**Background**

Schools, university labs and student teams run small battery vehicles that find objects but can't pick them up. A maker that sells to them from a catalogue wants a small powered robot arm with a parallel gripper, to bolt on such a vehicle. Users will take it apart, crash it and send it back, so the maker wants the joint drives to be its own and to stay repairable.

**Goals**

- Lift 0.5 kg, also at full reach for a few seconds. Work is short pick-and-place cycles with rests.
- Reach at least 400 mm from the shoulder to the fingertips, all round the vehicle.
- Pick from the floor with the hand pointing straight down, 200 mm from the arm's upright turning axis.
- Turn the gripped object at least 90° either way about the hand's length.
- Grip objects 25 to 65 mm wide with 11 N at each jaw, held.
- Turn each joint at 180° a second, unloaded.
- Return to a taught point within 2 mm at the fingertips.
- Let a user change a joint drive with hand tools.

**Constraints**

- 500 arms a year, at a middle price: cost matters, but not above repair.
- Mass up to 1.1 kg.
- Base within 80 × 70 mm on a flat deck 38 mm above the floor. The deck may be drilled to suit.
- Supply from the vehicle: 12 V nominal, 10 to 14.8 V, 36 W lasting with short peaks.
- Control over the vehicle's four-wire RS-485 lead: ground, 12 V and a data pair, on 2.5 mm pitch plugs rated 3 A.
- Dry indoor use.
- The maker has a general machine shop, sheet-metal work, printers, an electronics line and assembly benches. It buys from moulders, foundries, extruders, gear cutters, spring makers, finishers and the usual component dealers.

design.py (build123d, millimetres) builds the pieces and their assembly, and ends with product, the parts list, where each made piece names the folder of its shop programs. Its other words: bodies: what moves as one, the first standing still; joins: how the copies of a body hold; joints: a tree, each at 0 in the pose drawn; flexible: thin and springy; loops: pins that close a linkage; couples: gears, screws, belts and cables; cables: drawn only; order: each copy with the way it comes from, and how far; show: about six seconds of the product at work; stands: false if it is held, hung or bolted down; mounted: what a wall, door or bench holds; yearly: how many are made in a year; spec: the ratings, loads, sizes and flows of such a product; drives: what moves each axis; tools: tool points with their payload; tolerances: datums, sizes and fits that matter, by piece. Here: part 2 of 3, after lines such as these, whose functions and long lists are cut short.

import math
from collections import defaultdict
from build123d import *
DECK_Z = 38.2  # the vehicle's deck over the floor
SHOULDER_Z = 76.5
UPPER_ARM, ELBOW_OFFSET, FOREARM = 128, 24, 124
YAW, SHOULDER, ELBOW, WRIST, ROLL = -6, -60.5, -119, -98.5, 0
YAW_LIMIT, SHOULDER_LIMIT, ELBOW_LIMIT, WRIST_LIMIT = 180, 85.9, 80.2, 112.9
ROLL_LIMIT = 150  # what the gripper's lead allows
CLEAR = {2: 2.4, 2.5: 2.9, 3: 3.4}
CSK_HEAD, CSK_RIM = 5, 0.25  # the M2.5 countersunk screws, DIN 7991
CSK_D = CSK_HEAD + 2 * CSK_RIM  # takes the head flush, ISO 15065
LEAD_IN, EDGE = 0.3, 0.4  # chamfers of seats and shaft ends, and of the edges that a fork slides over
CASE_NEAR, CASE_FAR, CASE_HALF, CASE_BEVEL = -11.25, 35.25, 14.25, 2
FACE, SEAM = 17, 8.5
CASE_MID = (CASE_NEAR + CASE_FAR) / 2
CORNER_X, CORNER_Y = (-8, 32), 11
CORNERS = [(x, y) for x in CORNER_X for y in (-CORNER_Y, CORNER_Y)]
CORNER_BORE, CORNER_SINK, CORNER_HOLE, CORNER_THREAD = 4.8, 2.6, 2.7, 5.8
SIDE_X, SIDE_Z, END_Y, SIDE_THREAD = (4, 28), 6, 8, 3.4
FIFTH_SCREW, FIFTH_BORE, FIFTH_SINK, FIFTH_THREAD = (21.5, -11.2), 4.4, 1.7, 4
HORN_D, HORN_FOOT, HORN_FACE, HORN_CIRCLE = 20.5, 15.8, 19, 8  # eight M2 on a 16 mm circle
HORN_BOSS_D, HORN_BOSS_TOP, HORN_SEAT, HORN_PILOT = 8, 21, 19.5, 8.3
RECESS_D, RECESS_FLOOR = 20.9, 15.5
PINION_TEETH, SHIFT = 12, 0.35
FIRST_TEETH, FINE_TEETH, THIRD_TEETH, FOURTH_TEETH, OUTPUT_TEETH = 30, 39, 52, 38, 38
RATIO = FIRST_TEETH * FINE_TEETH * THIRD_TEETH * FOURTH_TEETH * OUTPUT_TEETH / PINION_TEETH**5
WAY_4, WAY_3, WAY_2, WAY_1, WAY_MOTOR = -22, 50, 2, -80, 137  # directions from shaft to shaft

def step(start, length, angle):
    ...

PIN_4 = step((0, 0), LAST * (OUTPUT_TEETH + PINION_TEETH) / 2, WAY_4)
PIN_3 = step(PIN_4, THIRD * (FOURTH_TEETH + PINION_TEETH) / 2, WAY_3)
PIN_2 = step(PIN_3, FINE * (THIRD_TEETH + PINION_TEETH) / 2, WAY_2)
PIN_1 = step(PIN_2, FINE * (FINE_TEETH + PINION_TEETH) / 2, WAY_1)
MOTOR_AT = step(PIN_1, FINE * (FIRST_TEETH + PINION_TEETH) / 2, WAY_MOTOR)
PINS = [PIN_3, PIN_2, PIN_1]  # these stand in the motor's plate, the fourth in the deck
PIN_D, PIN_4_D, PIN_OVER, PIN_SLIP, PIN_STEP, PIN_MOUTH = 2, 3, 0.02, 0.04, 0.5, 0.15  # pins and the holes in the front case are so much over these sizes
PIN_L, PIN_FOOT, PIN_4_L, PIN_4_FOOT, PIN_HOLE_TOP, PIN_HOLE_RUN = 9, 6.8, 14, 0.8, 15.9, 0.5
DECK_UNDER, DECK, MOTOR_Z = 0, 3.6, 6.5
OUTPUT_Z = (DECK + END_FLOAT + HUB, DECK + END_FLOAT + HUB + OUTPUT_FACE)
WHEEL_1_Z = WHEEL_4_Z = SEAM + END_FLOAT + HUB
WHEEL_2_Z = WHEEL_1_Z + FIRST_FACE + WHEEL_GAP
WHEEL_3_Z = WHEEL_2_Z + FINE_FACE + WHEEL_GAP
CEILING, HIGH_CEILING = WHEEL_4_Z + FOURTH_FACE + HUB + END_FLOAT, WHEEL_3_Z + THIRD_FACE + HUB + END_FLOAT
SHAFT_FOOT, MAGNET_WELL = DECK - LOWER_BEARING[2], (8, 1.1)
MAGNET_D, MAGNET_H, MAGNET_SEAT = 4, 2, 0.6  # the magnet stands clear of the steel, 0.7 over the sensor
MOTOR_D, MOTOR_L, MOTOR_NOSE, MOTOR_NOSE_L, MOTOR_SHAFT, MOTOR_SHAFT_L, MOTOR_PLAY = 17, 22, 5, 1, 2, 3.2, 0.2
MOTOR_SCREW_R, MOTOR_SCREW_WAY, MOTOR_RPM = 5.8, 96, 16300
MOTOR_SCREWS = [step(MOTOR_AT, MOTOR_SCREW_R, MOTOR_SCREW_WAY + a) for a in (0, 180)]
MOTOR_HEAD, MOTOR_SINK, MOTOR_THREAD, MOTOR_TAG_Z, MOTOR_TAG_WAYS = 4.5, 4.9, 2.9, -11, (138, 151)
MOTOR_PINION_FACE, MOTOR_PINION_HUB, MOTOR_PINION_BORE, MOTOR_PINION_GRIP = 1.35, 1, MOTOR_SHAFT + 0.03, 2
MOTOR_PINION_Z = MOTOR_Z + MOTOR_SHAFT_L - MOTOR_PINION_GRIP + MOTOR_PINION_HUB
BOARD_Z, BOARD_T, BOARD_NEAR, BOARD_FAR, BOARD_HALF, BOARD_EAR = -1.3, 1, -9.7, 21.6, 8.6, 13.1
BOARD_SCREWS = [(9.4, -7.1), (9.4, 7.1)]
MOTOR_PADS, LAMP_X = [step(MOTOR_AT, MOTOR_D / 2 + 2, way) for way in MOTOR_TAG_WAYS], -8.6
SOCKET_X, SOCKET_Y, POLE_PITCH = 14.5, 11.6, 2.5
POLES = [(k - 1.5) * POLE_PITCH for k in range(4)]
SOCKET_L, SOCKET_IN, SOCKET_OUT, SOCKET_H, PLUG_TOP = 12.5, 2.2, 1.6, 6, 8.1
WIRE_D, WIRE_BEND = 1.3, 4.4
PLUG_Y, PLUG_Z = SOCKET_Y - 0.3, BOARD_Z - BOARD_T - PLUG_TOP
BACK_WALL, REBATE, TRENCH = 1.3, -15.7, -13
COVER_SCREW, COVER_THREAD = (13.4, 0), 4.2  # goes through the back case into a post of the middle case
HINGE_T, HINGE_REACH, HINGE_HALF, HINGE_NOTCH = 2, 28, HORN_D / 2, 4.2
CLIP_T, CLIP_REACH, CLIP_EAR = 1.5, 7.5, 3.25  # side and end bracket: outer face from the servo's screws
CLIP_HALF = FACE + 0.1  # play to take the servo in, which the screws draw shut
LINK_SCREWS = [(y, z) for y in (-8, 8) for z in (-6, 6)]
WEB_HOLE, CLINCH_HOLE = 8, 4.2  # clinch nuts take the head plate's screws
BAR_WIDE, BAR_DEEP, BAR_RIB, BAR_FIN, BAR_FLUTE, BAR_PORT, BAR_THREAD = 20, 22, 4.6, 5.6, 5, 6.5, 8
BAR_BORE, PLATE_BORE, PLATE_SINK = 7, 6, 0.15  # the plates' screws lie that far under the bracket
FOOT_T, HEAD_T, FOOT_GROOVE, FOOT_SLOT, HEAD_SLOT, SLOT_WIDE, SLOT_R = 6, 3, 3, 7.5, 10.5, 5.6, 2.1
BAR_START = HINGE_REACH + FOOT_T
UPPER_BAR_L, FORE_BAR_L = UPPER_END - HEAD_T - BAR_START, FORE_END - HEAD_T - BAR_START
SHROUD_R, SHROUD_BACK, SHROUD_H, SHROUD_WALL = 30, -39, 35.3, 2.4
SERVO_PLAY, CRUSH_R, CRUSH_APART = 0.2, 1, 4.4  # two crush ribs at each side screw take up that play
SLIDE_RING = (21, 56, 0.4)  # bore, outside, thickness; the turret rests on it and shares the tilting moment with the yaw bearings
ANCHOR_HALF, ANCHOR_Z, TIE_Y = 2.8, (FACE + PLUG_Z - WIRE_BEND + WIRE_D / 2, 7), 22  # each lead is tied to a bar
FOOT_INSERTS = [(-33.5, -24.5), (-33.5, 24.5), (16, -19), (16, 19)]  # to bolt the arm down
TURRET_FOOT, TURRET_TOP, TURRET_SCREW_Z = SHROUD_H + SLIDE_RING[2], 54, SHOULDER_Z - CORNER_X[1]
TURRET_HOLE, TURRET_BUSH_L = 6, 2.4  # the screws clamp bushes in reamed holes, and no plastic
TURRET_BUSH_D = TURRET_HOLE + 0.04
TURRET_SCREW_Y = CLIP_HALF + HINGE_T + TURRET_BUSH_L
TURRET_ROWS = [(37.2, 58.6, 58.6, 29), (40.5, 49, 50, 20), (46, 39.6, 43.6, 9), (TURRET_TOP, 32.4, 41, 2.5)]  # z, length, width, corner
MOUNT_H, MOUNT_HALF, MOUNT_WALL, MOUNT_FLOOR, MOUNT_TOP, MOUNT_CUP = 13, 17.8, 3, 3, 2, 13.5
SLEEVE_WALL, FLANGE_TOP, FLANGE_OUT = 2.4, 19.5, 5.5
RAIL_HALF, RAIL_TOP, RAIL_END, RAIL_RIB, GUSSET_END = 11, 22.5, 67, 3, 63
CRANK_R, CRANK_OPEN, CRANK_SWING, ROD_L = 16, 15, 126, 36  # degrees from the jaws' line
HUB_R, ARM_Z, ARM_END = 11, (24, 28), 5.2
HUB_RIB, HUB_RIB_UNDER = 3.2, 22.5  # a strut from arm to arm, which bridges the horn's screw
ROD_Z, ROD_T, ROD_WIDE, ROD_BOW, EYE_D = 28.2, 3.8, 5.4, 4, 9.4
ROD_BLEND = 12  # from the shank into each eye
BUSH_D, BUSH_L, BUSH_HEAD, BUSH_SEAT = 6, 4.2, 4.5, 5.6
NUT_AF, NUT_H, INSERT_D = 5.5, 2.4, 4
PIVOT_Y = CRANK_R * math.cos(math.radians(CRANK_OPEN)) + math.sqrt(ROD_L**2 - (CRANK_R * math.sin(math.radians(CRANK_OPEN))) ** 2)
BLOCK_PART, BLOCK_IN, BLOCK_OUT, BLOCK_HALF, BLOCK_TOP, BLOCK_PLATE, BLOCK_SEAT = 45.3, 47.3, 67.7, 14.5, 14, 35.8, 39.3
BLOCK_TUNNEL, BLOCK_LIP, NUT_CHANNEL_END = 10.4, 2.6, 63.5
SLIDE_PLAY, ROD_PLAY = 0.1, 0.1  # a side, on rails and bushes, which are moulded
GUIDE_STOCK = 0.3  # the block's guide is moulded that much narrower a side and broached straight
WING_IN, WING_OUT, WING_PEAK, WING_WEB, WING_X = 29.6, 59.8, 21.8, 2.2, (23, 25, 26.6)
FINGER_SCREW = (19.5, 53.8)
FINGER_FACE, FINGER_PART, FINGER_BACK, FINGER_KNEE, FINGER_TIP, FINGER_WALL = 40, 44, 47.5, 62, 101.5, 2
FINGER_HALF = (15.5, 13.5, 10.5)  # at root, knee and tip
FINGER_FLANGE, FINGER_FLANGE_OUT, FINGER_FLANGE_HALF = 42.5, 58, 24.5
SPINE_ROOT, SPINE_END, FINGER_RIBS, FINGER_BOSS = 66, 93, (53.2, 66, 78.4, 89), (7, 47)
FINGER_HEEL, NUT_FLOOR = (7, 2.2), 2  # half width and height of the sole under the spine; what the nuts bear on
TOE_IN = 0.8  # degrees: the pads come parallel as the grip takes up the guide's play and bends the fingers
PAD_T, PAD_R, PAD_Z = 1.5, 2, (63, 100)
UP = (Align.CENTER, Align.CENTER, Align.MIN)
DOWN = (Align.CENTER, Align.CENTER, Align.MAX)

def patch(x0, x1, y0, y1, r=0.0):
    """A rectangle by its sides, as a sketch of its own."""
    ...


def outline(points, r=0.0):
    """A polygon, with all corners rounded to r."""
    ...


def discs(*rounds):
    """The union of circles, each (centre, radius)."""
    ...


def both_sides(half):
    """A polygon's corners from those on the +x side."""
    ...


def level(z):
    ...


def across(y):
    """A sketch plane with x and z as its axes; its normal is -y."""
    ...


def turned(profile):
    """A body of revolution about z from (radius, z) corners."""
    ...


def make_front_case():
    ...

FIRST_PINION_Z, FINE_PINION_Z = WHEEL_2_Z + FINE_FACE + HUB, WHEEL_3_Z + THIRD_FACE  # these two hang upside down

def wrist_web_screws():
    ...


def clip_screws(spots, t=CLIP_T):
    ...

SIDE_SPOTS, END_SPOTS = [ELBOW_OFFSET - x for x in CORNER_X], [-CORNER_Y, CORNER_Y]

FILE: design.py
def make_slide_ring():
    bore, outside, thickness = SLIDE_RING
    with BuildPart() as ring:
        Cylinder(outside / 2, thickness, align=UP)
        Hole(bore / 2)
    return ring.part


def make_turret():
    """A skirt round the turret bracket. It settles on the slide ring, by the play of the bracket's holes, before its screws are tightened."""
    rows = [level(z) * patch(-length / 2, length / 2, -width / 2, width / 2, r) for z, length, width, r in TURRET_ROWS]
    wide, narrow, ears = CLIP_HALF + HINGE_T + SERVO_PLAY, FACE + SERVO_PLAY, TURRET_SCREW_Z + CLIP_EAR + 0.5
    with BuildPart() as turret:
        loft(rows)
        extrude(rows[0], TURRET_FOOT - TURRET_ROWS[0][0])
        room = both_sides([(wide + 0.6, TURRET_FOOT), (wide, TURRET_FOOT + 0.8), (wide, ears), (narrow, ears + 2.5), (narrow, TURRET_TOP)])
        extrude(Plane.YZ * outline(room), CASE_HALF + SERVO_PLAY, both=True, mode=Mode.SUBTRACT)
        extrude(Plane.XZ * discs(*[((x, TURRET_SCREW_Z), TURRET_HOLE / 2) for x in END_SPOTS]), SHROUD_R, both=True, mode=Mode.SUBTRACT)
    return turret.part


def make_turret_bush():
    """z = 0 lies on the bracket's ear."""
    with BuildPart() as bush:
        Cylinder(TURRET_BUSH_D / 2, TURRET_BUSH_L, align=UP)
        chamfer(bush.edges().group_by(Axis.Z)[0], LEAD_IN)
        with Locations((0, 0, TURRET_BUSH_L)):
            CounterSinkHole(CLEAR[2.5] / 2, CSK_D / 2, counter_sink_angle=90)
    return bush.part


# ================================================================ hand
def mount_cup():
    with BuildPart() as cup:
        extrude(level(MOUNT_H) * patch(2 - MOUNT_CUP, MOUNT_CUP - 2, MOUNT_WALL - MOUNT_HALF, MOUNT_HALF - MOUNT_WALL, 2), MOUNT_H - MOUNT_TOP, dir=(0, 0, -1), taper=1)
    return cup.part


def make_hand_bracket():
    """z = 0 lies on the roll horn; the gripper servo's back is screwed to its two trays."""
    end, inner, floor = CASE_FAR - CASE_MID + 0.25, MOUNT_HALF - MOUNT_WALL, MOUNT_H - MOUNT_FLOOR
    with BuildPart() as bracket:
        extrude(level(MOUNT_H) * patch(-end, end, -MOUNT_HALF, MOUNT_HALF, 1.5), MOUNT_H, dir=(0, 0, -1), taper=1)
        with BuildSketch(level(MOUNT_H)):  # side bumps
            with GridLocations(2 * CASE_MID, 2 * MOUNT_HALF - 1.6, 2, 2):
                Circle(2.6)
        extrude(amount=8, dir=(0, 0, -1), taper=2)
        for s in (-1, 1):
            extrude(Plane.XZ * outline([(s * MOUNT_CUP, 0), (s * (end + 1), 0), (s * (end + 1), 2.6)]), 30, both=True, mode=Mode.SUBTRACT)
            extrude(patch(*sorted((s * MOUNT_CUP, s * (end + 3))), -inner - 0.2, inner + 0.2, 1), floor, taper=1, mode=Mode.SUBTRACT)
        add(mount_cup(), mode=Mode.SUBTRACT)
        Hole(HORN_PILOT / 2)
        with PolarLocations(HORN_CIRCLE, 8):
            Hole(CLEAR[2] / 2)
        with Locations(*[(x - CASE_MID, y) for x, y in CORNERS]):
            Hole(CLEAR[2.5] / 2)
    return bracket.part


def wedge(plane, corners, thickness, depth, draft=0.6):
    """A rib: its side view on the plane, which lies in its middle; thickness at v = depth[0], thinning toward v = depth[1]."""
    thin = thickness / 2 - abs(depth[1] - depth[0]) * math.tan(math.radians(draft))
    end_view = Plane(plane.origin, x_dir=plane.z_dir, z_dir=-plane.x_dir)
    with BuildPart() as rib:
        extrude(plane * outline(corners), thickness, both=True)
        extrude(end_view * outline(both_sides([(thickness / 2, depth[0]), (thin, depth[1])])), 200, both=True, mode=Mode.INTERSECT)
    return rib.part


def rail_half():
    """Half of the sleeve round the gripper servo, with the rail on its +y side and the gusset that carries it."""
    x0, x1, side, rim = CASE_NEAR - SLEEVE_WALL, CASE_FAR + SLEEVE_WALL, CASE_HALF + SLEEVE_WALL, -SEAM - 0.3
    with BuildPart() as half:
        extrude(level(FACE) * patch(x0 - 0.1, x1 + 0.1, -5, side), FACE - rim, dir=(0, 0, -1), taper=0.6)
        for y in (1.4, side - 1.3):  # ribs on the end walls
            for wall, s in ((x0, -1), (x1, 1)):
                add(wedge(across(y), [(wall - s, FACE), (wall + s * (FLANGE_OUT - SLEEVE_WALL), FACE), (wall + s * 0.3, rim), (wall - s, rim)], 2, (FACE, rim)))
        add(wedge(Plane.YZ, [(side - 1, FACE), (GUSSET_END, FACE), (GUSSET_END, FACE - 0.5), (side + 2.5, rim), (side - 1, rim)], 3, (FACE, rim)))
        extrude(level(rim) * patch(CASE_NEAR - 0.35, CASE_FAR + 0.35, -9, CASE_HALF + 0.25), FACE - rim, taper=0.55, mode=Mode.SUBTRACT)
        # flange on the servo's face, and the rail as a channel
        extrude(level(FACE) * patch(CASE_NEAR - FLANGE_OUT, CASE_FAR + FLANGE_OUT, -5, side, 1), FLANGE_TOP - FACE, taper=1)
        extrude(level(FACE) * outline(both_sides([(RAIL_HALF - 2, side - 2.5), (RAIL_HALF, side), (RAIL_HALF, RAIL_END)])), RAIL_TOP - FACE, taper=0.6)
        extrude(level(RAIL_TOP) * patch(RAIL_RIB - RAIL_HALF, RAIL_HALF - RAIL_RIB, 0, RAIL_END - 2, 1), RAIL_TOP - FLANGE_TOP, dir=(0, 0, -1), taper=1, mode=Mode.SUBTRACT)
        extrude(Plane.YZ * outline([(-9, FLANGE_TOP), (0.1, FLANGE_TOP), (0.05, FACE), (0.3, rim), (-9, rim)]), 60, both=True, mode=Mode.SUBTRACT)
        extrude(level(FACE) * discs(((0, 0), HUB_R - 0.2), *[((x, CORNER_Y), CLEAR[2.5] / 2) for x in CORNER_X]), FLANGE_TOP - FACE, mode=Mode.SUBTRACT)
        extrude(across(CASE_HALF - 1) * discs(*[((x, SIDE_Z), CLEAR[2.5] / 2) for x in SIDE_X]), -SLEEVE_WALL - 1.5, mode=Mode.SUBTRACT)
    return half.part


def make_right_rail():
    return rail_half()


def make_left_rail():
    with BuildPart() as half:
        add(rail_half().mirror(Plane.XZ))
    return half.part


def crank_cup():
    """The hollow of the crank's hub on both sides of its rib, with room for the heads of four horn screws."""
    with BuildPart() as cup:
        extrude(level(ARM_Z[1]) * discs(((0, 0), HUB_R - 2.3)), ARM_Z[1] - HORN_FACE - 2, dir=(0, 0, -1), taper=1)
        for angle in range(45, 360, 90):
            extrude(level(ARM_Z[1]) * discs((step((0, 0), HORN_CIRCLE, angle), 2.05)), ARM_Z[1] - HORN_FACE - 2, dir=(0, 0, -1), taper=0.6)
        extrude(level(HORN_FACE + 2) * patch(-HUB_R, HUB_R, -HUB_RIB / 2, HUB_RIB / 2), ARM_Z[1] - HORN_FACE - 2, taper=3, mode=Mode.SUBTRACT)
    return cup.part


def make_crank():
    with BuildPart() as crank:
        add(turned([(0, HORN_FACE), (HUB_R - 0.6, HORN_FACE), (HUB_R - 0.1, HORN_FACE + 1.2), (HUB_R, ARM_Z[0]), (HUB_R - 0.07, ARM_Z[1]), (0, ARM_Z[1])]))
        with BuildSketch(level(ARM_Z[0])):
            SlotCenterToCenter(2 * CRANK_R, 2 * ARM_END)
        extrude(amount=ARM_Z[1] - ARM_Z[0], taper=1)
        add(crank_cup(), mode=Mode.SUBTRACT)
        extrude(level(HORN_FACE) * discs(((0, 0), HORN_PILOT / 2)), HUB_RIB_UNDER - HORN_FACE, taper=0.6, mode=Mode.SUBTRACT)
        extrude(level(HORN_FACE) * discs(*[(step((0, 0), HORN_CIRCLE, angle), 1.1) for angle in range(45, 360, 90)]), 2, mode=Mode.SUBTRACT)
        with Locations((CRANK_R, 0), (-CRANK_R, 0)):
            Hole(INSERT_D / 2)
    return crank.part


def make_rod():
    """From the crank's pin at the origin to the block's at x = ROD_L, bowed round the other pin."""
    radius = ROD_L**2 / 8 / ROD_BOW + ROD_BOW / 2
    outer, inner = radius + ROD_WIDE / 2, radius - ROD_WIDE / 2
    with BuildPart() as rod:
        with BuildSketch() as plan:
            with Locations((ROD_L / 2, ROD_BOW - radius)):
                Circle(outer)
                Circle(inner, mode=Mode.SUBTRACT)
            add(patch(0, ROD_L, -ROD_WIDE, 3 * ROD_BOW), mode=Mode.INTERSECT)
            add(discs(((0, 0), EYE_D / 2), ((ROD_L, 0), EYE_D / 2)))
            fillet(plan.vertices().filter_by_position(Axis.X, 0, ROD_L), ROD_BLEND)
        extrude(amount=ROD_T, taper=1)
        with Locations((0, 0), (ROD_L, 0)):
            Hole(BUSH_D / 2 + ROD_PLAY)
    return rod.part


def make_pivot_bush():
    top = BUSH_L + BUSH_HEAD
    with BuildPart() as bush:
        add(turned([(1.6, 0), (BUSH_D / 2 - 0.3, 0), (BUSH_D / 2, 0.3), (BUSH_D / 2, BUSH_L), (EYE_D / 2, BUSH_L), (EYE_D / 2 - 0.08, top - 0.4), (EYE_D / 2 - 0.5, top), (2.95, top), (2.9, BUSH_SEAT), (1.6, BUSH_SEAT)]))
    return bush.part


def block_holes():
    """The nut's channel over the rod's pivot, and the holes of three screws."""
    hump = ARM_Z[1] + BUSH_L
    with BuildPart() as holes:
        extrude(level(BLOCK_SEAT) * patch(-NUT_AF / 2 - 0.1, NUT_AF / 2 + 0.1, PIVOT_Y - 3.3, NUT_CHANNEL_END), BLOCK_SEAT - hump - 2, dir=(0, 0, -1), taper=0.6)
        extrude(level(BLOCK_SEAT) * discs(((0, PIVOT_Y), 1.6)), hump - 0.5 - BLOCK_SEAT)
        extrude(level(BLOCK_SEAT) * discs(*[((s * FINGER_SCREW[0], FINGER_SCREW[1]), CLEAR[3] / 2) for s in (-1, 1)]), BLOCK_PLATE - 0.5 - BLOCK_SEAT)
    return holes.part


def block_moulding():
    """Wraps the rail; the rod runs into its tunnel, and the finger is screwed to its winged plate."""
    stock, hump, lip = GUIDE_STOCK - SLIDE_PLAY, ARM_Z[1] + BUSH_L, RAIL_TOP + BLOCK_LIP
    slot, under, over = RAIL_HALF - stock, FACE + stock, RAIL_TOP - stock
    half = [(4.9, hump), (4.9, BLOCK_PLATE), (BLOCK_TUNNEL, BLOCK_PLATE), (BLOCK_TUNNEL, lip), (7.5, lip), (7.5, over), (slot, over), (slot, under), (5, under), (5, BLOCK_TOP), (BLOCK_HALF, BLOCK_TOP),
            (BLOCK_HALF, RAIL_TOP + 0.6), (BLOCK_HALF - 0.8, RAIL_TOP + 1.4), (BLOCK_HALF - 0.8, lip), (BLOCK_HALF - 0.4, lip + 0.8), (BLOCK_HALF - 0.4, BLOCK_PLATE - 1), (BLOCK_HALF, BLOCK_PLATE - 1), (BLOCK_HALF, BLOCK_SEAT + 1)]
    with BuildPart() as block:
        extrude(across(BLOCK_IN) * outline(both_sides(half)), BLOCK_OUT - BLOCK_IN, dir=(0, 1, 0), taper=0.55)
        with BuildPart() as wings:
            extrude(Plane.YZ * outline([(WING_IN, BLOCK_SEAT), (WING_IN, BLOCK_SEAT - 2), (BLOCK_PART - 1.6, WING_PEAK + 0.3), (BLOCK_PART, WING_PEAK), (BLOCK_IN, WING_PEAK + 0.3), (WING_OUT, BLOCK_PLATE - 0.5), (WING_OUT, BLOCK_SEAT)]), 30, both=True)
            extrude(outline(both_sides([(WING_X[1], WING_IN), (WING_X[2], BLOCK_PART), (WING_X[1], WING_OUT)])), BLOCK_SEAT, mode=Mode.INTERSECT)
            # the wings stand free of the block's body but for the plate and a cross web each
            extrude(across(WING_IN) * patch(-WING_X[0] - 0.3, WING_X[0] + 0.3, 0, BLOCK_SEAT - 2), BLOCK_IN - WING_IN, dir=(0, 1, 0), taper=0.55, mode=Mode.SUBTRACT)
            extrude(across(WING_OUT) * patch(-WING_X[0] - 0.3, WING_X[0] + 0.3, 0, BLOCK_PLATE + 0.11), WING_OUT - BLOCK_IN - WING_WEB, dir=(0, -1, 0), taper=0.55, mode=Mode.SUBTRACT)
            extrude(across(BLOCK_IN) * patch(-RAIL_HALF - 1.4, RAIL_HALF + 1.4, 0, BLOCK_PLATE + 0.4), WING_WEB, dir=(0, 1, 0), mode=Mode.SUBTRACT)
        split(bisect_by=level(BLOCK_SEAT), keep=Keep.BOTTOM)
        add(block_holes(), mode=Mode.SUBTRACT)
    return block.part


def make_slide_block():
    with BuildPart() as block:
        add(block_moulding())
        guide = patch(-RAIL_HALF - SLIDE_PLAY, RAIL_HALF + SLIDE_PLAY, FACE - SLIDE_PLAY, RAIL_TOP + SLIDE_PLAY)
        extrude(across(BLOCK_IN) * guide, BLOCK_OUT - BLOCK_IN, dir=(0, 1, 0), mode=Mode.SUBTRACT)
    return block.part


def finger_front_view(inset=0.0):
    root, knee, tip = (half - inset for half in FINGER_HALF)
    top = FINGER_FLANGE if inset else BLOCK_SEAT - 2
    return outline(both_sides([(root, top), (knee, FINGER_KNEE), (tip, FINGER_TIP - 2 - inset), (tip - 2, FINGER_TIP - inset)]))


def behind_finger_face(depth, slope_depth):
    """All that lies so far behind the gripping face, and behind the slope below it."""
    lean = (110 - FINGER_KNEE) * math.tan(math.radians(TOE_IN))
    with BuildPart() as space:
        extrude(Plane.YZ * outline([(WING_IN + slope_depth, BLOCK_SEAT), (FINGER_FACE + depth, BLOCK_SEAT + (FINGER_KNEE - BLOCK_SEAT) * (1 - (slope_depth - depth) / (FINGER_FACE - WING_IN))), (FINGER_FACE + depth - lean, 110), (80, 110), (80, BLOCK_SEAT)]), 40, both=True)
    return space.part


def finger_hollow():
    with BuildPart() as hollow:
        extrude(across(FINGER_BACK) * finger_front_view(FINGER_WALL), FINGER_BACK - WING_IN, dir=(0, -1, 0), taper=0.6)
        add(behind_finger_face(FINGER_WALL, 2 * FINGER_WALL + 0.4), mode=Mode.INTERSECT)
    return hollow.part


def make_finger():
    def spine(z):
        return SPINE_ROOT + (FINGER_BACK - SPINE_ROOT) * (z - BLOCK_SEAT) / (SPINE_END - BLOCK_SEAT)

    def half_width(z):
        z0, z1, h0, h1 = (BLOCK_SEAT, FINGER_KNEE, *FINGER_HALF[:2]) if z < FINGER_KNEE else (FINGER_KNEE, FINGER_TIP, *FINGER_HALF[1:])
        return h0 + (h1 - h0) * (z - z0) / (z1 - z0)

    with BuildPart() as finger:
        extrude(across(FINGER_PART) * finger_front_view(), FINGER_PART - WING_IN, dir=(0, -1, 0), taper=1)
        extrude(across(FINGER_PART) * finger_front_view(), FINGER_BACK - FINGER_PART, dir=(0, 1, 0), taper=12)
        # flange, with a channel for each nut, and the sole on which the spine's heel stands
        extrude(across(FINGER_PART) * patch(-FINGER_HEEL[0], FINGER_HEEL[0], BLOCK_SEAT - 2, BLOCK_SEAT + FINGER_HEEL[1]), SPINE_ROOT - FINGER_PART, dir=(0, 1, 0), taper=0.6)
        extrude(across(FINGER_PART) * patch(-FINGER_FLANGE_HALF, FINGER_FLANGE_HALF, BLOCK_SEAT - 2, FINGER_FLANGE), FINGER_FLANGE_OUT - FINGER_PART, dir=(0, 1, 0), taper=0.6)
        add(behind_finger_face(0, 0), mode=Mode.INTERSECT)
        add(finger_hollow(), mode=Mode.SUBTRACT)
        with BuildPart(mode=Mode.SUBTRACT):  # recess in the slope
            extrude(across(WING_IN) * outline(both_sides([(FINGER_HALF[0] - 2.4, BLOCK_SEAT + 2), (FINGER_HALF[1] - 2.4, FINGER_KNEE - 1.5)])), FINGER_FACE - WING_IN, dir=(0, 1, 0), taper=1)
            add(behind_finger_face(0, FINGER_WALL), mode=Mode.SUBTRACT)
        with BuildPart():  # spine, cross ribs and two bosses for other fingertips
            flat = Plane((0, 0, 0), x_dir=(0, 0, 1), z_dir=(-1, 0, 0))
            add(wedge(flat, [(BLOCK_SEAT, WING_IN), (FINGER_TIP - 1.5, WING_IN), (FINGER_TIP - 1.5, FINGER_BACK - 1), (SPINE_END, FINGER_BACK), (BLOCK_SEAT, SPINE_ROOT)], 2.4, (WING_IN, SPINE_ROOT)))
            for z in FINGER_RIBS:
                edge = half_width(z) - 1.5
                add(wedge(level(z), both_sides([(edge, WING_IN), (edge, FINGER_BACK - 0.3), (0.5, spine(z + 1))]), 1.8, (WING_IN, SPINE_ROOT)))
            for x in (-FINGER_BOSS[0], FINGER_BOSS[0]):
                extrude(across(WING_IN) * discs(((x, FINGER_BOSS[1]), 3.2)), FINGER_BACK + 3.5 - WING_IN, dir=(0, 1, 0), taper=0.6)
                extrude(across(WING_IN) * patch(x - 1.4, x + 1.4, FINGER_FLANGE - 1, FINGER_BOSS[1]), FINGER_BACK + 3 - WING_IN, dir=(0, 1, 0), taper=0.6)
            add(behind_finger_face(1, FINGER_WALL + 1), mode=Mode.INTERSECT)
        for s in (-1, 1):
            x, y = s * FINGER_SCREW[0], FINGER_SCREW[1]
            extrude(across(FINGER_BACK + 3.5) * discs(((s * FINGER_BOSS[0], FINGER_BOSS[1]), 1.7)), 12, taper=0.6, mode=Mode.SUBTRACT)
            extrude(across(FINGER_FLANGE_OUT) * patch(x - NUT_AF / 2 - 0.12, x + NUT_AF / 2 + 0.12, BLOCK_SEAT + NUT_FLOOR - 0.04, FINGER_FLANGE + 2), FINGER_FLANGE_OUT - y + 3.4, taper=0.55, mode=Mode.SUBTRACT)
            extrude(level(BLOCK_SEAT) * discs(((x, y), CLEAR[3] / 2)), NUT_FLOOR + 0.5, mode=Mode.SUBTRACT)
    return finger.part


PAD_CORNERS = both_sides([(FINGER_HALF[1] - 2.5, 0), (FINGER_HALF[2] - 1.5, PAD_Z[1] - PAD_Z[0])])


def make_finger_pad():
    with BuildPart() as pad:
        extrude(outline(PAD_CORNERS, PAD_R), PAD_T)
    return pad.part


# ================================================================ bought parts
def make_cap_screw(d, length):
    head, key = {2: (3.8, 1.5), 2.5: (4.5, 2), 3: (5.5, 2.5)}[d]
    with BuildPart() as screw:
        add(turned([(0, -length), (0.38 * d, -length), (d / 2, 0.12 * d - length), (d / 2, 0), (head / 2, 0), (head / 2, 0.9 * d), (head / 2 - 0.08 * d, d), (0, d)]))
        with BuildSketch(level(d)):
            RegularPolygon(key / 2, 6, major_radius=False)
        extrude(amount=-0.55 * d, mode=Mode.SUBTRACT)
    return screw.part


def cross_recess(z, size):
    with BuildPart() as recess:
        with BuildSketch(level(z)):
            Rectangle(size, size / 4)
            Rectangle(size / 4, size)
        extrude(amount=-0.35 * size)
    return recess.part


def make_countersunk_screw(d, length, head, key=0.0, rim=CSK_RIM):
    with BuildPart() as screw:
        add(turned([(0, -length), (0.4 * d, -length), (d / 2, 0.1 * d - length), (d / 2, (d - head) / 2 - rim), (head / 2, -rim), *[(head / 2, 0)] * (rim > 0), (0, 0)]))
        if key:
            with BuildSketch():
                RegularPolygon(key / 2, 6, major_radius=False)
            extrude(amount=-0.45 * d, mode=Mode.SUBTRACT)
        else:
            add(cross_recess(0, d), mode=Mode.SUBTRACT)
    return screw.part


def make_pan_screw(length):
    with BuildPart() as screw:
        add(turned([(0, -length), (0.75, -length), (1, 0.24 - length), (1, 0), (2, 0), (2, 0.7), (1.75, 1.25), (1.2, 1.6), (0, 1.6)]))
        add(cross_recess(1.6, 2.2), mode=Mode.SUBTRACT)
    return screw.part


def make_nut():
    with BuildPart() as nut:
        with BuildSketch():
            RegularPolygon(NUT_AF / 2, 6, major_radius=False)
        extrude(amount=NUT_H)
        Hole(1.5)
    return nut.part


def make_sleeve(bore, outside, length):
    with BuildPart() as sleeve:
        Cylinder(outside / 2, length, align=UP)
        if bore:
            Hole(bore / 2)
    return sleeve.part


def make_outer_ring(bore, outside, width):
    """With the balls and their cage."""
    return make_sleeve(bore + 1.2, outside, width)


def make_inner_ring(bore, outside, width):
    return make_sleeve(bore, bore + 1.1, width)


def make_insert(length):
    with BuildPart() as insert:
        Cylinder(INSERT_D / 2, length, align=DOWN)
        Hole(1.5)
    return insert.part


def make_clinch_nut():
    with BuildPart() as nut:
        Cylinder(3.15, 1.5, align=UP)
        Cylinder(CLINCH_HOLE / 2, 0.9, align=DOWN)
        Hole(1.25)
    return nut.part


def make_cable_tie():
    """Drawn tight round four wires and the bar over them, its tail cut off."""
    low, high = ANCHOR_Z[0] - WIRE_D, ANCHOR_Z[1]
    with BuildPart() as tie:
        extrude(Plane.XZ * patch(-ANCHOR_HALF - 1, ANCHOR_HALF + 1, low - 1, high + 1, 1), 1.25, both=True)
        extrude(Plane.XZ * patch(-ANCHOR_HALF - 3.6, -ANCHOR_HALF, low, low + 5, 0.4), 2.35, both=True)
        extrude(Plane.XZ * patch(-ANCHOR_HALF, ANCHOR_HALF, low, high), 3, both=True, mode=Mode.SUBTRACT)
    return tie.part


def make_gear_pin(d, length):
    with BuildPart() as pin:
        Cylinder((d + PIN_OVER) / 2, length, align=UP)
        chamfer(pin.edges().filter_by(GeomType.CIRCLE), 0.2)
    return pin.part


def make_motor_can():
    """Its face on z = 0, with a pilot, two M2 holes and two solder tags."""
    room, front = MOTOR_D / 2 - 1.1, MOTOR_THREAD + 0.2
    with BuildPart() as can:
        Cylinder(MOTOR_D / 2, MOTOR_L, align=DOWN)
        chamfer(can.edges().filter_by(GeomType.CIRCLE), 0.4)
        Cylinder(MOTOR_NOSE / 2, MOTOR_NOSE_L, align=UP)
        for way in MOTOR_TAG_WAYS:
            with Locations(Location((*step((0, 0), MOTOR_D / 2 + 0.5, way - MOTOR_SCREW_WAY), MOTOR_TAG_Z - MOTOR_Z), (0, 0, way - MOTOR_SCREW_WAY))):
                Box(3, 1.2, 0.3, align=DOWN)
        with Locations((MOTOR_SCREW_R, 0), (-MOTOR_SCREW_R, 0)):
            Cylinder(1, MOTOR_THREAD, align=DOWN, mode=Mode.SUBTRACT)
        add(turned([(0, 2), (MOTOR_SHAFT / 2 + 0.02, 2), (MOTOR_SHAFT / 2 + 0.02, -front), (room, -front), (room, 1.3 - MOTOR_L), (0, 1.3 - MOTOR_L)]), mode=Mode.SUBTRACT)
    return can.part


def make_motor_rotor():
    cup, front = MOTOR_D / 2 - 1.3, MOTOR_THREAD + 0.3
    with BuildPart() as rotor:
        add(turned([(0, MOTOR_SHAFT_L), (MOTOR_SHAFT / 2 - 0.1, MOTOR_SHAFT_L), (MOTOR_SHAFT / 2, MOTOR_SHAFT_L - 0.1), (MOTOR_SHAFT / 2, -front), (cup, -front), (cup, 1.4 - MOTOR_L), (0, 1.4 - MOTOR_L)]))
    return rotor.part


def make_bus_socket():
    """Stands on z = 0 with its poles along x; +y is the side toward the servo's wall."""
    with BuildPart() as socket:
        extrude(patch(-SOCKET_L / 2, SOCKET_L / 2, -SOCKET_IN, SOCKET_OUT), SOCKET_H)
        extrude(level(1.6) * patch(0.6 - SOCKET_L / 2, SOCKET_L / 2 - 0.6, 0.5 - SOCKET_IN, SOCKET_OUT - 0.5), SOCKET_H, mode=Mode.SUBTRACT)
        extrude(level(1.6) * patch(-1.5, 1.5, 0, SOCKET_OUT), SOCKET_H, mode=Mode.SUBTRACT)  # keyway
        extrude(level(-3.2) * discs(*[((pole, 0), 0.35) for pole in POLES]), 8.3)
    return socket.part


def make_bus_plug():
    with BuildPart() as plug:
        extrude(level(1.6) * patch(0.6 - SOCKET_L / 2, SOCKET_L / 2 - 0.6, 0.5 - SOCKET_IN, SOCKET_OUT - 0.5), SOCKET_H - 1.6)
        extrude(level(1.6) * patch(-1.4, 1.4, 0, SOCKET_OUT), SOCKET_H - 1.6)  # key
        extrude(level(SOCKET_H) * patch(-6, 6, -SOCKET_IN, SOCKET_OUT), PLUG_TOP - SOCKET_H)
        extrude(level(1.6) * discs(*[((pole, 0), 0.35) for pole in POLES]), 4, mode=Mode.SUBTRACT)
    return plug.part


# ================================================================ where everything goes
def frame(parent, origin, x, z):
    return parent * Plane(origin, x_dir=x, z_dir=z).location


def point(place, *xyz):
    return [round(v, 4) for v in (place * Pos(*xyz)).position]


def way(place, *xyz):
    return [round(v, 6) for v in ((place * Pos(*xyz)).position - place.position).normalized()]


def facing(origin, z):
    return Plane(origin, z_dir=z).location


FLIP = Rot(180, 0, 0)
X, Y, Z = (1, 0, 0), (0, 1, 0), (0, 0, 1)
MINUS_X, MINUS_Y, MINUS_Z = (-1, 0, 0), (0, -1, 0), (0, 0, -1)

TURRET = Pos(0, 0, DECK_Z)
BASE = TURRET * Rot(0, 0, -YAW)
UPPER = TURRET * Pos(0, 0, SHOULDER_Z) * Rot(0, SHOULDER - 90, 0)
FORE = UPPER * Pos(UPPER_ARM, 0, -ELBOW_OFFSET) * Rot(0, 90 + ELBOW, 0)
HAND_LINK = FORE * Pos(FOREARM, 0, 0) * Rot(0, WRIST, 0)
YAW_SERVO = frame(BASE, (0, 0, FACE), MINUS_X, Z)
SHOULDER_SERVO = frame(TURRET, (0, 0, SHOULDER_Z), MINUS_Z, MINUS_Y)
ELBOW_SERVO = frame(UPPER, (UPPER_ARM, 0, -ELBOW_OFFSET), Z, MINUS_Y)
WRIST_SERVO = frame(FORE, (FOREARM, 0, 0), MINUS_X, Y)
ROLL_SERVO = frame(HAND_LINK, (HINGE_REACH + FACE, 0, 0), Z, X)
MOUNT = ROLL_SERVO * Pos(0, 0, HORN_FACE) * Rot(0, 0, ROLL - 90)
GRIP_SERVO = MOUNT * Pos(-CASE_MID, 0, MOUNT_H + FACE)
CRANK = GRIP_SERVO * Rot(0, 0, 90 + CRANK_OPEN)

places, bodies = defaultdict(list), defaultdict(list)
joins, joints, couples, loops, drives, cables = [], [], [], [], [], []
bodies["base"] = []


def put(piece, body, place):
    """Notes one copy of a piece, and gives its name."""
    places[piece].append(place)
    bodies[body].append(name := f"{piece}-{len(places[piece])}")
    return name


def move(names, place, direction, travel=25):
    """A step of assembly: the copies come from that direction of the place."""
    return {"put": names if isinstance(names, list) else [names], "from": way(place, *direction), "travel": travel}


def group(name, first, *steps):
    return {"group": name, "steps": [{"put": first if isinstance(first, list) else [first]}, *steps]}

def servo(joint, at, fixed, moving, driven, limits, axis=Z, front=(), back=(), idler=False, sides=(1, -1)):
    """One servo with all that is in it, its joint and its drive. driven: the place of what its horn carries;
    front, back: the corners that a bracket's screws take. Gives the group in which it is built."""
    toward = (at.inverse() * driven).x_axis.direction
    turn = math.degrees(math.atan2(toward.Y, toward.X))
    output_at = at * Rot(0, 0, turn)
    spin = way(at, *axis)

    def own(piece, place=Location()):
        return put(piece, fixed, at * place)

    def bearing(name, z):
        return [own(f"{name} outer ring", Pos(0, 0, z)), put(f"{name} inner ring", moving, output_at * Pos(0, 0, z))]

    middle, front_case, back_case = own("Middle case"), own("Front case"), own("Back case")
    window = own("Lamp window")
    pins = [own("Fourth pin", Pos(*PIN_4, PIN_4_FOOT)), *[own("Gear pin", Pos(*pin, PIN_FOOT)) for pin in PINS]]
    lower, upper = bearing("Lower bearing", SHAFT_FOOT), bearing("Upper bearing", CEILING)
    output, magnet = put("Output gear", moving, output_at), put("Encoder magnet", moving, output_at * Pos(0, 0, SHAFT_FOOT + MAGNET_WELL[1] + MAGNET_SEAT - MAGNET_H))
    horn = put("Horn", moving, output_at)
    joints.append({"name": joint, "type": "hinge", "on": fixed, "moves": moving, "at": point(at, 0, 0, 0), "axis": spin, "range": limits})
    joins.extend([[pin, middle, "press"] for pin in pins] + [[lower[1], output, "press"], [upper[1], output, "press"], [magnet, output, "glue"], [window, back_case, "glue"]])
    joins.append([horn, output, "press"])  # drawn onto the spline by its screw, so that it has no play

    # each pinion has a gap where a tooth of the wheel before it points
    gap = 180 + 180 / PINION_TEETH
    stages = [
        ("gear 4", PIN_4, "Fourth pinion", OUTPUT_Z[0], WAY_4 + gap - (turn - WAY_4) * OUTPUT_TEETH / PINION_TEETH, "Fourth wheel", WHEEL_4_Z, WAY_3, FOURTH_TEETH),
        ("gear 3", PIN_3, "Third pinion", WHEEL_4_Z, WAY_3 + gap, "Third wheel", WHEEL_3_Z, WAY_2, THIRD_TEETH),
        ("gear 2", PIN_2, "Fine pinion", FINE_PINION_Z, WAY_2 + gap, "Fine wheel", WHEEL_2_Z, WAY_1, FINE_TEETH),
        ("gear 1", PIN_1, "First pinion", FIRST_PINION_Z, WAY_1 + gap, "First wheel", WHEEL_1_Z, WAY_MOTOR, FIRST_TEETH),
    ]
    last_joint, last_wheel, teeth, gear_groups = joint, output, OUTPUT_TEETH, []

    def mesh(body, centre, small):
        joints.append({"name": body, "type": "hinge", "on": fixed, "moves": body, "at": point(at, *centre, DECK), "axis": spin})
        couples.append({"follows": body, "drive": last_joint, "ratio": -teeth / PINION_TEETH, "between": [small, last_wheel]})

    for stage, centre, small, small_z, small_turn, large, large_z, large_turn, large_teeth in stages:
        body, over = f"{joint} {stage}", small_z > large_z
        small = put(small, body, at * Pos(*centre, small_z) * Rot(0, 0, small_turn) * (FLIP if over else Location()))
        large = put(large, body, at * Pos(*centre, large_z) * Rot(0, 0, large_turn))
        joins.append([large, small, "press"])
        gear_groups.append(group(body, small, move(large, at, MINUS_Z if over else Z, 5)))
        mesh(body, centre, small)
        last_joint, last_wheel, teeth = body, large, large_teeth
    can = own("Motor can", Pos(*MOTOR_AT, MOTOR_Z) * Rot(0, 0, MOTOR_SCREW_WAY))
    rotor = put("Motor rotor", f"{joint} rotor", at * Pos(*MOTOR_AT, MOTOR_Z))
    motor_pinion = put("Motor pinion", f"{joint} rotor", at * Pos(*MOTOR_AT, MOTOR_PINION_Z + MOTOR_PINION_FACE) * Rot(0, 0, WAY_MOTOR + gap) * FLIP)
    joins.append([motor_pinion, rotor, "glue"])  # retaining compound, which spares the motor's bearings
    mesh(f"{joint} rotor", MOTOR_AT, motor_pinion)
    drives.append({"joint": joint, "by": [can, rotor], "rated": 0.82, "peak": 4.1, "speed": int(6 * MOTOR_RPM / RATIO), "brake": False})

    board_top = BOARD_Z - BOARD_T
    board = own("Servo board", Pos(0, 0, BOARD_Z) * FLIP)
    socket_at = {s: Pos(SOCKET_X, s * SOCKET_Y, board_top) * Rot(0, 0, 90 + 90 * s) * FLIP for s in (1, -1)}
    sockets = {s: own("Bus socket", place) for s, place in socket_at.items()}
    plugs = {s: own("Bus plug", socket_at[s]) for s in sides}
    joins.extend([socket, board, "solder"] for socket in sockets.values())
    joins.extend([plugs[s], sockets[s], "press"] for s in sides)  # pushed in by hand and held by the socket's friction lock
    for pad, tag in zip(MOTOR_PADS, MOTOR_TAG_WAYS):
        ends = [fixed, point(at, *pad, board_top), way(at, *MINUS_Z)], [fixed, point(at, *step(MOTOR_AT, MOTOR_D / 2 + 1.6, tag), MOTOR_TAG_Z), way(at, *MINUS_Z)]
        cables.append({"d": 0.8, "finish": "red plastic" if tag == MOTOR_TAG_WAYS[0] else "black plastic", "through": list(ends)})

    def corners(taken, s):
        names = {corner: own("Spacer ring" if corner in taken else "Case screw", facing((*corner, s * (FACE - CORNER_SINK)), (0, 0, s))) for corner in CORNERS}
        joins.extend([names[corner], front_case if s > 0 else back_case, "press"] for corner in taken)
        return move(list(names.values()), at, (0, 0, s), 14)

    # the upper bearing is pressed on before the board goes in, while the shaft can be backed from below
    steps = [
        move(pins, at, Z, 16), *gear_groups, group(f"{joint} output", output, move(lower, at, MINUS_Z, 5), move(magnet, at, MINUS_Z, 5)),
        move(f"@{joint} output", at, Z, 16), move(f"@{joint} gear 4", at, Z, 16), move(upper, at, Z, 10),
        group(f"{joint} board", board, move(list(sockets.values()), at, MINUS_Z, 6)), move(f"@{joint} board", at, MINUS_Z, 20),
        move([own("Board screw", Pos(*screw, board_top) * FLIP) for screw in BOARD_SCREWS], at, MINUS_Z, 14),
        group(f"{joint} motor", [can, rotor], move(motor_pinion, at, Z, 5)), move(f"@{joint} motor", at, MINUS_Z, 25),
        move([own("Motor screw", Pos(*screw, SEAM - (MOTOR_SINK - MOTOR_HEAD) / 2)) for screw in MOTOR_SCREWS], at, Z, 12),
        *[move(f"@{joint} gear {k}", at, Z, 12) for k in (1, 2, 3)], move(front_case, at, Z, 12),
        move(own("Pan screw", Pos(*FIFTH_SCREW, FACE - FIFTH_SINK)), at, Z, 14), corners(front, 1),
        group(f"{joint} back", back_case, move(window, at, MINUS_Z, 15)), move(f"@{joint} back", at, MINUS_Z, 14), move(list(plugs.values()), at, MINUS_Z, 16),
        move(own("Cable cover"), at, MINUS_Z, 6), move(own("Cover screw", Pos(*COVER_SCREW, -FACE) * FLIP), at, MINUS_Z, 14), corners(back, -1),
        move(own("Thrust washer", Pos(0, 0, RECESS_FLOOR)), at, Z, 6), move(horn, at, Z, 6),
        move(put("Horn screw", moving, output_at * Pos(0, 0, HORN_SEAT)), at, Z, 12),
    ]
    if idler:
        steps += [move(put("Idler ring", moving, output_at * FLIP), at, MINUS_Z, 6), move(own("Idler cap", FLIP), at, MINUS_Z, 10),
                  move(own("Idler screw", Pos(0, 0, TRENCH - BACK_WALL) * FLIP), at, MINUS_Z, 12)]
    return group(f"{joint} servo", middle, *steps)


def on_horn(body, place, seat, angles):
    """M2 screws on the horn's circle, their heads at z = seat of the place."""
    return move([put("Flange screw", body, place * Pos(*step((0, 0), HORN_CIRCLE, a), seat)) for a in angles], place, Z, 20)


def hinge_screws(body, link, angles):
    return [on_horn(body, frame(link, (0, 0, 0), X, side), HORN_FACE + HINGE_T, angles) for side in (MINUS_Y, Y)]


def link(body, at, bar, length, bracket, spots):
    """Hinge bracket, bar with its two plates, and the bracket for the next servo; gives its group and the steps that screw that servo in."""
    foot_at, head_at = frame(at, (BAR_START, 0, 0), Y, MINUS_X), frame(at, (BAR_START + length, 0, 0), Y, X)
    clip_at = head_at * Pos(0, 0, HEAD_T + CLIP_REACH) * Plane((0, 0, 0), x_dir=MINUS_Z, z_dir=MINUS_Y).location

    def ports(place, thickness):
        return move([put("Bar screw", body, place * Pos(0, s * BAR_PORT, thickness - PLATE_SINK)) for s in (-1, 1)], place, Z, 14)

    channel_piece, nuts = put(bracket, body, clip_at), [put("Clinch nut", body, head_at * Pos(*screw, HEAD_T + CLIP_T)) for screw in LINK_SCREWS]
    joins.extend([nut, channel_piece, "press"] for nut in nuts)
    built = group(
        body, put(bar, body, at * Pos(BAR_START, 0, 0)), move(put("Head plate", body, head_at), at, X, 8), ports(head_at, HEAD_T),
        group(f"{body} bracket", channel_piece, move(nuts, at, X, 12)), move(f"@{body} bracket", at, X, 8),
        move([put("Plate screw", body, head_at * Pos(*screw) * FLIP) for screw in LINK_SCREWS], at, MINUS_X, length + 8),
        move(put("Foot plate", body, foot_at), at, MINUS_X, 8), ports(foot_at, FOOT_T), move(put("Hinge bracket", body, at), at, MINUS_X, 8),
        move([put("Link screw", body, foot_at * Pos(*screw, FOOT_T + HINGE_T)) for screw in LINK_SCREWS], at, MINUS_X, 40))
    seats = clip_screws(spots)
    return built, [move([put("Bracket screw", body, clip_at * seat.location) for seat in seats if seat.z_dir.Y * s > 0], clip_at, (0, s, 0), 18) for s in (-1, 1)]


FAR_END, ONE_SIDE = [c for c in CORNERS if c[0] > 0], [c for c in CORNERS if c[1] > 0]
THREE, FIVE, FOUR, EIGHT = (-90, 0, 90), range(-90, 91, 45), range(45, 360, 90), range(0, 360, 45)
servos = [
    servo("yaw", YAW_SERVO, "base", "turret", TURRET, [-YAW_LIMIT - YAW, YAW_LIMIT - YAW]),
    servo("shoulder", SHOULDER_SERVO, "turret", "upper arm", UPPER, [-SHOULDER_LIMIT - SHOULDER, SHOULDER_LIMIT - SHOULDER], MINUS_Z, FAR_END, FAR_END, True),
    servo("elbow", ELBOW_SERVO, "upper arm", "forearm", FORE, [0, ELBOW_LIMIT - ELBOW], MINUS_Z, ONE_SIDE, ONE_SIDE, True),
    servo("wrist", WRIST_SERVO, "forearm", "wrist link", HAND_LINK, [0, WRIST_LIMIT - WRIST], Z, FAR_END, FAR_END, True),
    servo("roll", ROLL_SERVO, "wrist link", "hand", MOUNT, [-ROLL_LIMIT, ROLL_LIMIT], back=CORNERS),
    servo("grip", GRIP_SERVO, "hand", "crank", CRANK, [0, CRANK_SWING], front=CORNERS, back=CORNERS, sides=(1,)),
]

# base and turret
shroud = put("Shroud", "base", BASE)
inserts = [put("Foot insert", "base", BASE * Pos(*insert) * FLIP) for insert in FOOT_INSERTS]
ties = [put("Cable tie", "base", BASE * Pos(-SOCKET_X, s * TIE_Y, 0)) for s in (-1, 1)]
joins.extend([insert, shroud, "press"] for insert in inserts)  # melted in with a hot tip
joins.extend([tie, shroud, "tie"] for tie in ties)
turret = put("Turret", "turret", TURRET)
turret_seats = {s: [SHOULDER_SERVO * facing((*corner, s * TURRET_SCREW_Y), (0, 0, s)) for corner in FAR_END] for s in (-1, 1)}
turret_bushes = {s: [put("Turret bush", "turret", seat * Pos(0, 0, -TURRET_BUSH_L)) for seat in seats] for s, seats in turret_seats.items()}
joins.extend([bush, turret, "press"] for bushes in turret_bushes.values() for bush in bushes)
base_steps = [
    {"put": [shroud]}, move(inserts, BASE, MINUS_Z, 8), move("@yaw servo", BASE, MINUS_Z, 41),
    *[move([put("Short screw", "base", YAW_SERVO * facing((x, s * (CASE_HALF + SHROUD_WALL), -SIDE_Z), (0, s, 0))) for x in SIDE_X], YAW_SERVO, (0, s, 0), 22) for s in (-1, 1)],
    {"put": ties, "in_place": "tied"}, move(put("Slide ring", "base", BASE * Pos(0, 0, SHROUD_H)), BASE, Z, 6),
    move(put("Turret bracket", "turret", frame(TURRET, (0, 0, TURRET_SCREW_Z), MINUS_Z, X)), TURRET, Z, 10), on_horn("turret", YAW_SERVO * Rot(0, 0, YAW), HORN_FACE + HINGE_T, EIGHT),
    move(turret, TURRET, Z, 16), move("@shoulder servo", TURRET, Z, 20), *[move(turret_bushes[s], SHOULDER_SERVO, (0, 0, s), 10) for s in (-1, 1)],
    *[move([put("Turret screw", "turret", seat) for seat in turret_seats[s]], SHOULDER_SERVO, (0, 0, s), 26) for s in (-1, 1)],
]

# upper arm and forearm
upper_arm, elbow_fixing = link("upper arm", UPPER, "Upper arm bar", UPPER_BAR_L, "Side bracket", SIDE_SPOTS)
forearm, wrist_fixing = link("forearm", FORE, "Forearm bar", FORE_BAR_L, "End bracket", END_SPOTS)
arm_steps = [
    upper_arm, move("@upper arm", UPPER, X), *hinge_screws("upper arm", UPPER, FIVE), move("@elbow servo", UPPER, X, 15), *elbow_fixing,
    forearm, move("@forearm", FORE, X, 30), *hinge_screws("forearm", FORE, THREE), move("@wrist servo", FORE, X, 15), *wrist_fixing,
]

# gripper: rails, crank, and two jaws that are the same but for half a turn
crank = put("Crank", "crank", CRANK)
crank_pins = [CRANK * Pos(s * CRANK_R, 0, 0) for s in (1, -1)]
crank_inserts = [put("Crank insert", "crank", pin * Pos(0, 0, ARM_Z[1])) for pin in crank_pins]
joins.extend([insert, crank, "press"] for insert in crank_inserts)  # melted in with a hot tip
gripper_steps = []
for rail, s in (("Right rail", 1), ("Left rail", -1)):
    gripper_steps += [
        move(put(rail, "hand", GRIP_SERVO), GRIP_SERVO, (0, s, 0), 20),
        move([put("Long screw", "hand", GRIP_SERVO * Pos(x, s * CORNER_Y, FLANGE_TOP)) for x in CORNER_X], GRIP_SERVO, Z, 22),
        move([put("Short screw", "hand", GRIP_SERVO * facing((x, s * (CASE_HALF + SLEEVE_WALL - 0.1), SIDE_Z), (0, s, 0))) for x in SIDE_X], GRIP_SERVO, (0, s, 0), 60),
    ]
gripper_steps += [
    group("crank", crank, move(crank_inserts, CRANK, Z, 8)),
    move("@crank", CRANK, Z, 8), on_horn("crank", CRANK, HORN_FACE + 2, FOUR),
]
fingers = []
for side, at, pin in zip(("right", "left"), (GRIP_SERVO, GRIP_SERVO * Rot(0, 0, 180)), crank_pins):
    jaw, rod_body = f"{side} jaw", f"{side} rod"
    start = step((0, 0), CRANK_R, 90 + CRANK_OPEN)
    rod_at = frame(at, (*start, ROD_Z), (-start[0], PIVOT_Y - start[1], 0), Z)
    block, finger = put("Slide block", jaw, at), put("Finger", jaw, at)
    pad = put("Finger pad", jaw, at * Pos(0, FINGER_FACE, FINGER_KNEE) * Rot(90 + TOE_IN, 0, 0) * Pos(0, PAD_Z[0] - FINGER_KNEE, 0))
    block_bush, crank_bush = at * Pos(0, PIVOT_Y, ARM_Z[1] + BUSH_L) * FLIP, pin * Pos(0, 0, ARM_Z[1])
    finger_screws = [Pos(s * FINGER_SCREW[0], FINGER_SCREW[1], 0) for s in (-1, 1)]
    fingers.append(finger)
    joins.append([pad, finger, "glue"])
    joints.append({"name": rod_body, "type": "hinge", "on": "crank", "moves": rod_body, "at": point(rod_at, 0, 0, 0), "axis": way(at, *Z)})
    joints.append({"name": jaw, "type": "slide", "on": "hand", "moves": jaw, "at": point(at, 0, PIVOT_Y, FLANGE_TOP), "axis": way(at, *MINUS_Y)})
    loops.append({"between": [rod_body, jaw], "at": point(at, 0, PIVOT_Y, ROD_Z), "axis": way(at, *Z)})
    gripper_steps += [
        group(jaw, block, move(put("Rod", rod_body, rod_at), at, MINUS_Y, 30), move(put("Pivot bush", jaw, block_bush), at, MINUS_Z),
              move(put("Nut", jaw, at * Pos(0, PIVOT_Y, ARM_Z[1] + BUSH_L + 2) * Rot(0, 0, 90)), at, Z, 10), move(put("Pivot screw", jaw, block_bush * Pos(0, 0, BUSH_SEAT)), at, MINUS_Z),
              move(finger, at, Z, 10), move([put("Nut", jaw, at * screw * Pos(0, 0, BLOCK_SEAT + NUT_FLOOR) * Rot(0, 0, 90)) for screw in finger_screws], at, Y, 15),
              move([put("Finger screw", jaw, at * screw * Pos(0, 0, BLOCK_PLATE + 0.05) * FLIP) for screw in finger_screws], at, MINUS_Z), move(pad, at, MINUS_Y, 5)),
        move(f"@{jaw}", at, Y, 60), move(put("Pivot bush", "crank", crank_bush), at, Z, 12), move(put("Pivot screw", "crank", crank_bush * Pos(0, 0, BUSH_SEAT)), at, Z, 16),
    ]

# roll stage: the gripper goes on its horn before the wrist bracket hides the screws
hand = {"group": "hand", "steps": [
    {"put": ["@roll servo"]}, move(put("Hand bracket", "hand", MOUNT), MOUNT, Z, 8), on_horn("hand", MOUNT, MOUNT_TOP, EIGHT), move("@grip servo", MOUNT, Z, 10),
    move([put("Long screw", "hand", GRIP_SERVO * Pos(*corner, -FACE - MOUNT_FLOOR) * FLIP) for corner in CORNERS], MOUNT, MINUS_Z, 60),
    *gripper_steps, move(put("Wrist bracket", "wrist link", HAND_LINK), HAND_LINK, MINUS_X, 8),
    move([put("Bracket screw", "wrist link", HAND_LINK * seat.location) for seat in wrist_web_screws()], HAND_LINK, MINUS_X, 40),
]}
order = [*servos, *base_steps, *arm_steps, hand, move("@hand", HAND_LINK, X, 30), *hinge_screws("wrist link", HAND_LINK, THREE)]


# ================================================================ the bus leads: four single wires each, pole to like pole
def lead(*stations, poles=range(4)):
    """Each station: body, place, point, heading (None: toward its neighbours), and the step from wire to wire."""
    for k in poles:
        spots = [Vector(point(place, *(Vector(at) + Vector(spread) * (k - 1.5)))) for _, place, at, _, spread in stations]
        headings = [way(place, *heading) if heading else [round(v, 4) for v in (spots[i + 1] - spots[i - 1]).normalized()] for i, (_, place, _, heading, _) in enumerate(stations)]
        cables.append({"d": WIRE_D, "finish": "black plastic", "through": [[station[0], [round(v, 3) for v in spot], heading] for station, spot, heading in zip(stations, spots, headings)]})


def from_plug(body, at, s):
    """Ground, 12 V, A, B; the two sockets of a servo are half a turn apart."""
    return [(body, at, (SOCKET_X, s * PLUG_Y, PLUG_Z), MINUS_Z, (-s * POLE_PITCH, 0, 0))]


def from_side(body, at, s, pitch=POLE_PITCH):
    return [*from_plug(body, at, s), (body, at, (SOCKET_X, s * (PLUG_Y + WIRE_BEND), PLUG_Z - WIRE_BEND), (0, s, 0), (-s * pitch, 0, 0))]


def from_shroud(s):
    """Gathered under the cable tie, and out through the notch."""
    return [*from_side("base", YAW_SERVO, s, 2), *[("base", YAW_SERVO, (SOCKET_X, s * y, PLUG_Z - WIRE_BEND), (0, s, 0), (-s * pitch, 0, 0)) for y, pitch in ((TIE_Y - 1.5, 1.35), (TIE_Y + 1.5, 1.35), (SHROUD_R + 1, 2))]]


def from_idler(body, at, s):
    """Along the trench under the cover, and out through the notch of the idler cap."""
    run = TRENCH - 1.4
    return [*from_plug(body, at, s), (body, at, (12.2, s * 7.6, run), (-0.65, -s * 0.75, 0), (-s * 1.75, -0.3, 0)),
            (body, at, (6.2, s * 0.3, run), (-1, -s * 0.3, 0), (-s * 0.3, 1.35, 0)), (body, at, (1.2, 0, -20), MINUS_Z, (0, 1.4, 0))]


def arriving(stations):
    return [(body, place, at, tuple(-v for v in heading), spread) for body, place, at, heading, spread in stations[::-1]]


def hanging(body, spread, *spots):
    return [(body, TURRET, spot, None, spread) for spot in spots]


# supply and bus from the vehicle
supply_at = YAW_SERVO * Pos(SOCKET_X, -SHROUD_R - 20, PLUG_Z - WIRE_BEND)
order.append(move(put("Bus plug", "base", supply_at * Rot(-90, 0, 0) * Pos(0, 0.3, -PLUG_TOP)), supply_at, MINUS_Y, 10))
lead(*from_shroud(-1), ("base", supply_at, (0, 0, 0), MINUS_Y, (POLE_PITCH, 0, 0)))
lead(*from_shroud(1), *hanging("base", (0.5, 1.1, -1.1), (-6, -40, -1)), *hanging("base", (-0.2, 0.3, -1.6), (12, -37, -6)), *hanging("base", (0.9, -0.6, -1.2), (37, -23, 0)),
     *hanging("base", (1.2, -1, -0.5), (53, -8, 19)),
     *hanging("turret", (0.4, -1.5, 0), (56, 2, 42)), *hanging("turret", (1.6, -1, 1.6), (52, 9, 64)), *hanging("turret", (0.6, 0, 2.4), (38, 13, 72)),
     *arriving(from_side("turret", SHOULDER_SERVO, 1)))
leaving = [*from_idler("turret", SHOULDER_SERVO, -1), *hanging("turret", (0, 1.4, 0), (-8, 28, 76)), *hanging("turret", (0, 1.4, -0.4), (-22, 28, 73)), *hanging("upper arm", (0, 1, -1.2), (-36, 26, 65))]
# along the elbow servo's side, under the sweep of the forearm's bracket
beside_elbow = [("upper arm", ELBOW_SERVO, (31, -16, -17), (-1, 0, 0.4), (0, 0, 1.4)), ("upper arm", ELBOW_SERVO, (SOCKET_X + 4.5, -16, -14.8), MINUS_X, (POLE_PITCH, 0, 1.1)), *arriving(from_plug("upper arm", ELBOW_SERVO, -1))]
lead(*leaving, *hanging("upper arm", (0, 1, -1.5), (-54, 24, 56), (-72, 25, 57), (-94, 26, 68)), *hanging("upper arm", (-2, 0.5, 0), (-114, 28, 91), (-124, 29, 112)), *hanging("upper arm", (-1, -1.4, 0), (-128, 27, 128)), *beside_elbow, poles=(0, 1))
lead(*leaving, *hanging("upper arm", (0, 1, -1.5), (-52, 20, 56), (-70, 20, 59)), *hanging("upper arm", (-3, 0, 0), (-77, 22, 77), (-79, 28, 103), (-86, 32, 122)),
     *hanging("upper arm", (0, -1, -1.5), (-103, 31, 134), (-120, 27, 133), (-127, 21, 137)), *beside_elbow, poles=(2, 3))
lead(*from_idler("upper arm", ELBOW_SERVO, 1), *hanging("forearm", (0.3, 1, -1.3), (-106, 30, 168)), *hanging("forearm", (0, -0.2, -1.7), (-118, 32, 180), (-136, 31, 183)),
     *hanging("forearm", (2, -0.5, 0), (-150, 29, 175), (-156, 23, 159), (-155, 14, 143)), *hanging("forearm", (1.5, -0.3, 0.8), (-156, 2, 133), (-165, -13, 133)),
     *hanging("forearm", (0.3, -1.6, 0.3), (-179, -24, 139), (-196, -26, 144)), ("forearm", WRIST_SERVO, (SOCKET_X + 4, 12, -19), (-0.7, -0.25, 1), (-1.8, 0, 0)), *arriving(from_plug("forearm", WRIST_SERVO, 1)))
lead(*from_idler("forearm", WRIST_SERVO, -1), ("wrist link", HAND_LINK, (7, -28, -2), (1, 0, -0.1), (0.3, 0.8, -1.5)), ("wrist link", HAND_LINK, (17, -25.5, 0), None, (0, 0, -2)),
     ("wrist link", HAND_LINK, (25, -23, 9), (0.8, 0.2, 0.6), (0, 0, -2.3)), *arriving(from_side("wrist link", ROLL_SERVO, 1)))
lead(*from_side("wrist link", ROLL_SERVO, -1), *hanging("wrist link", (0.8, -1.2, 1), (-194, 25, 134)), *hanging("wrist link", (0, -1, 1.8), (-166, 25, 132)),
     *hanging("wrist link", (-0.8, 0, 1.5), (-148, 14, 133)), *hanging("hand", (-0.9, 0.2, 1.4), (-156, 3, 132)), *hanging("hand", (-1.1, -0.8, 0.9), (-168, 2, 120)),
     *hanging("hand", (-0.6, -1.7, 0.3), (-177, 2, 104), (-187, 2, 90)), *arriving(from_side("hand", GRIP_SERVO, 1)))


def copies(piece, shape):
    return [place * shape for place in places[piece]]


if __name__ == "__main__":
    assembly = Compound(children=[
        *copies("Front case", make_front_case()),  # Front case
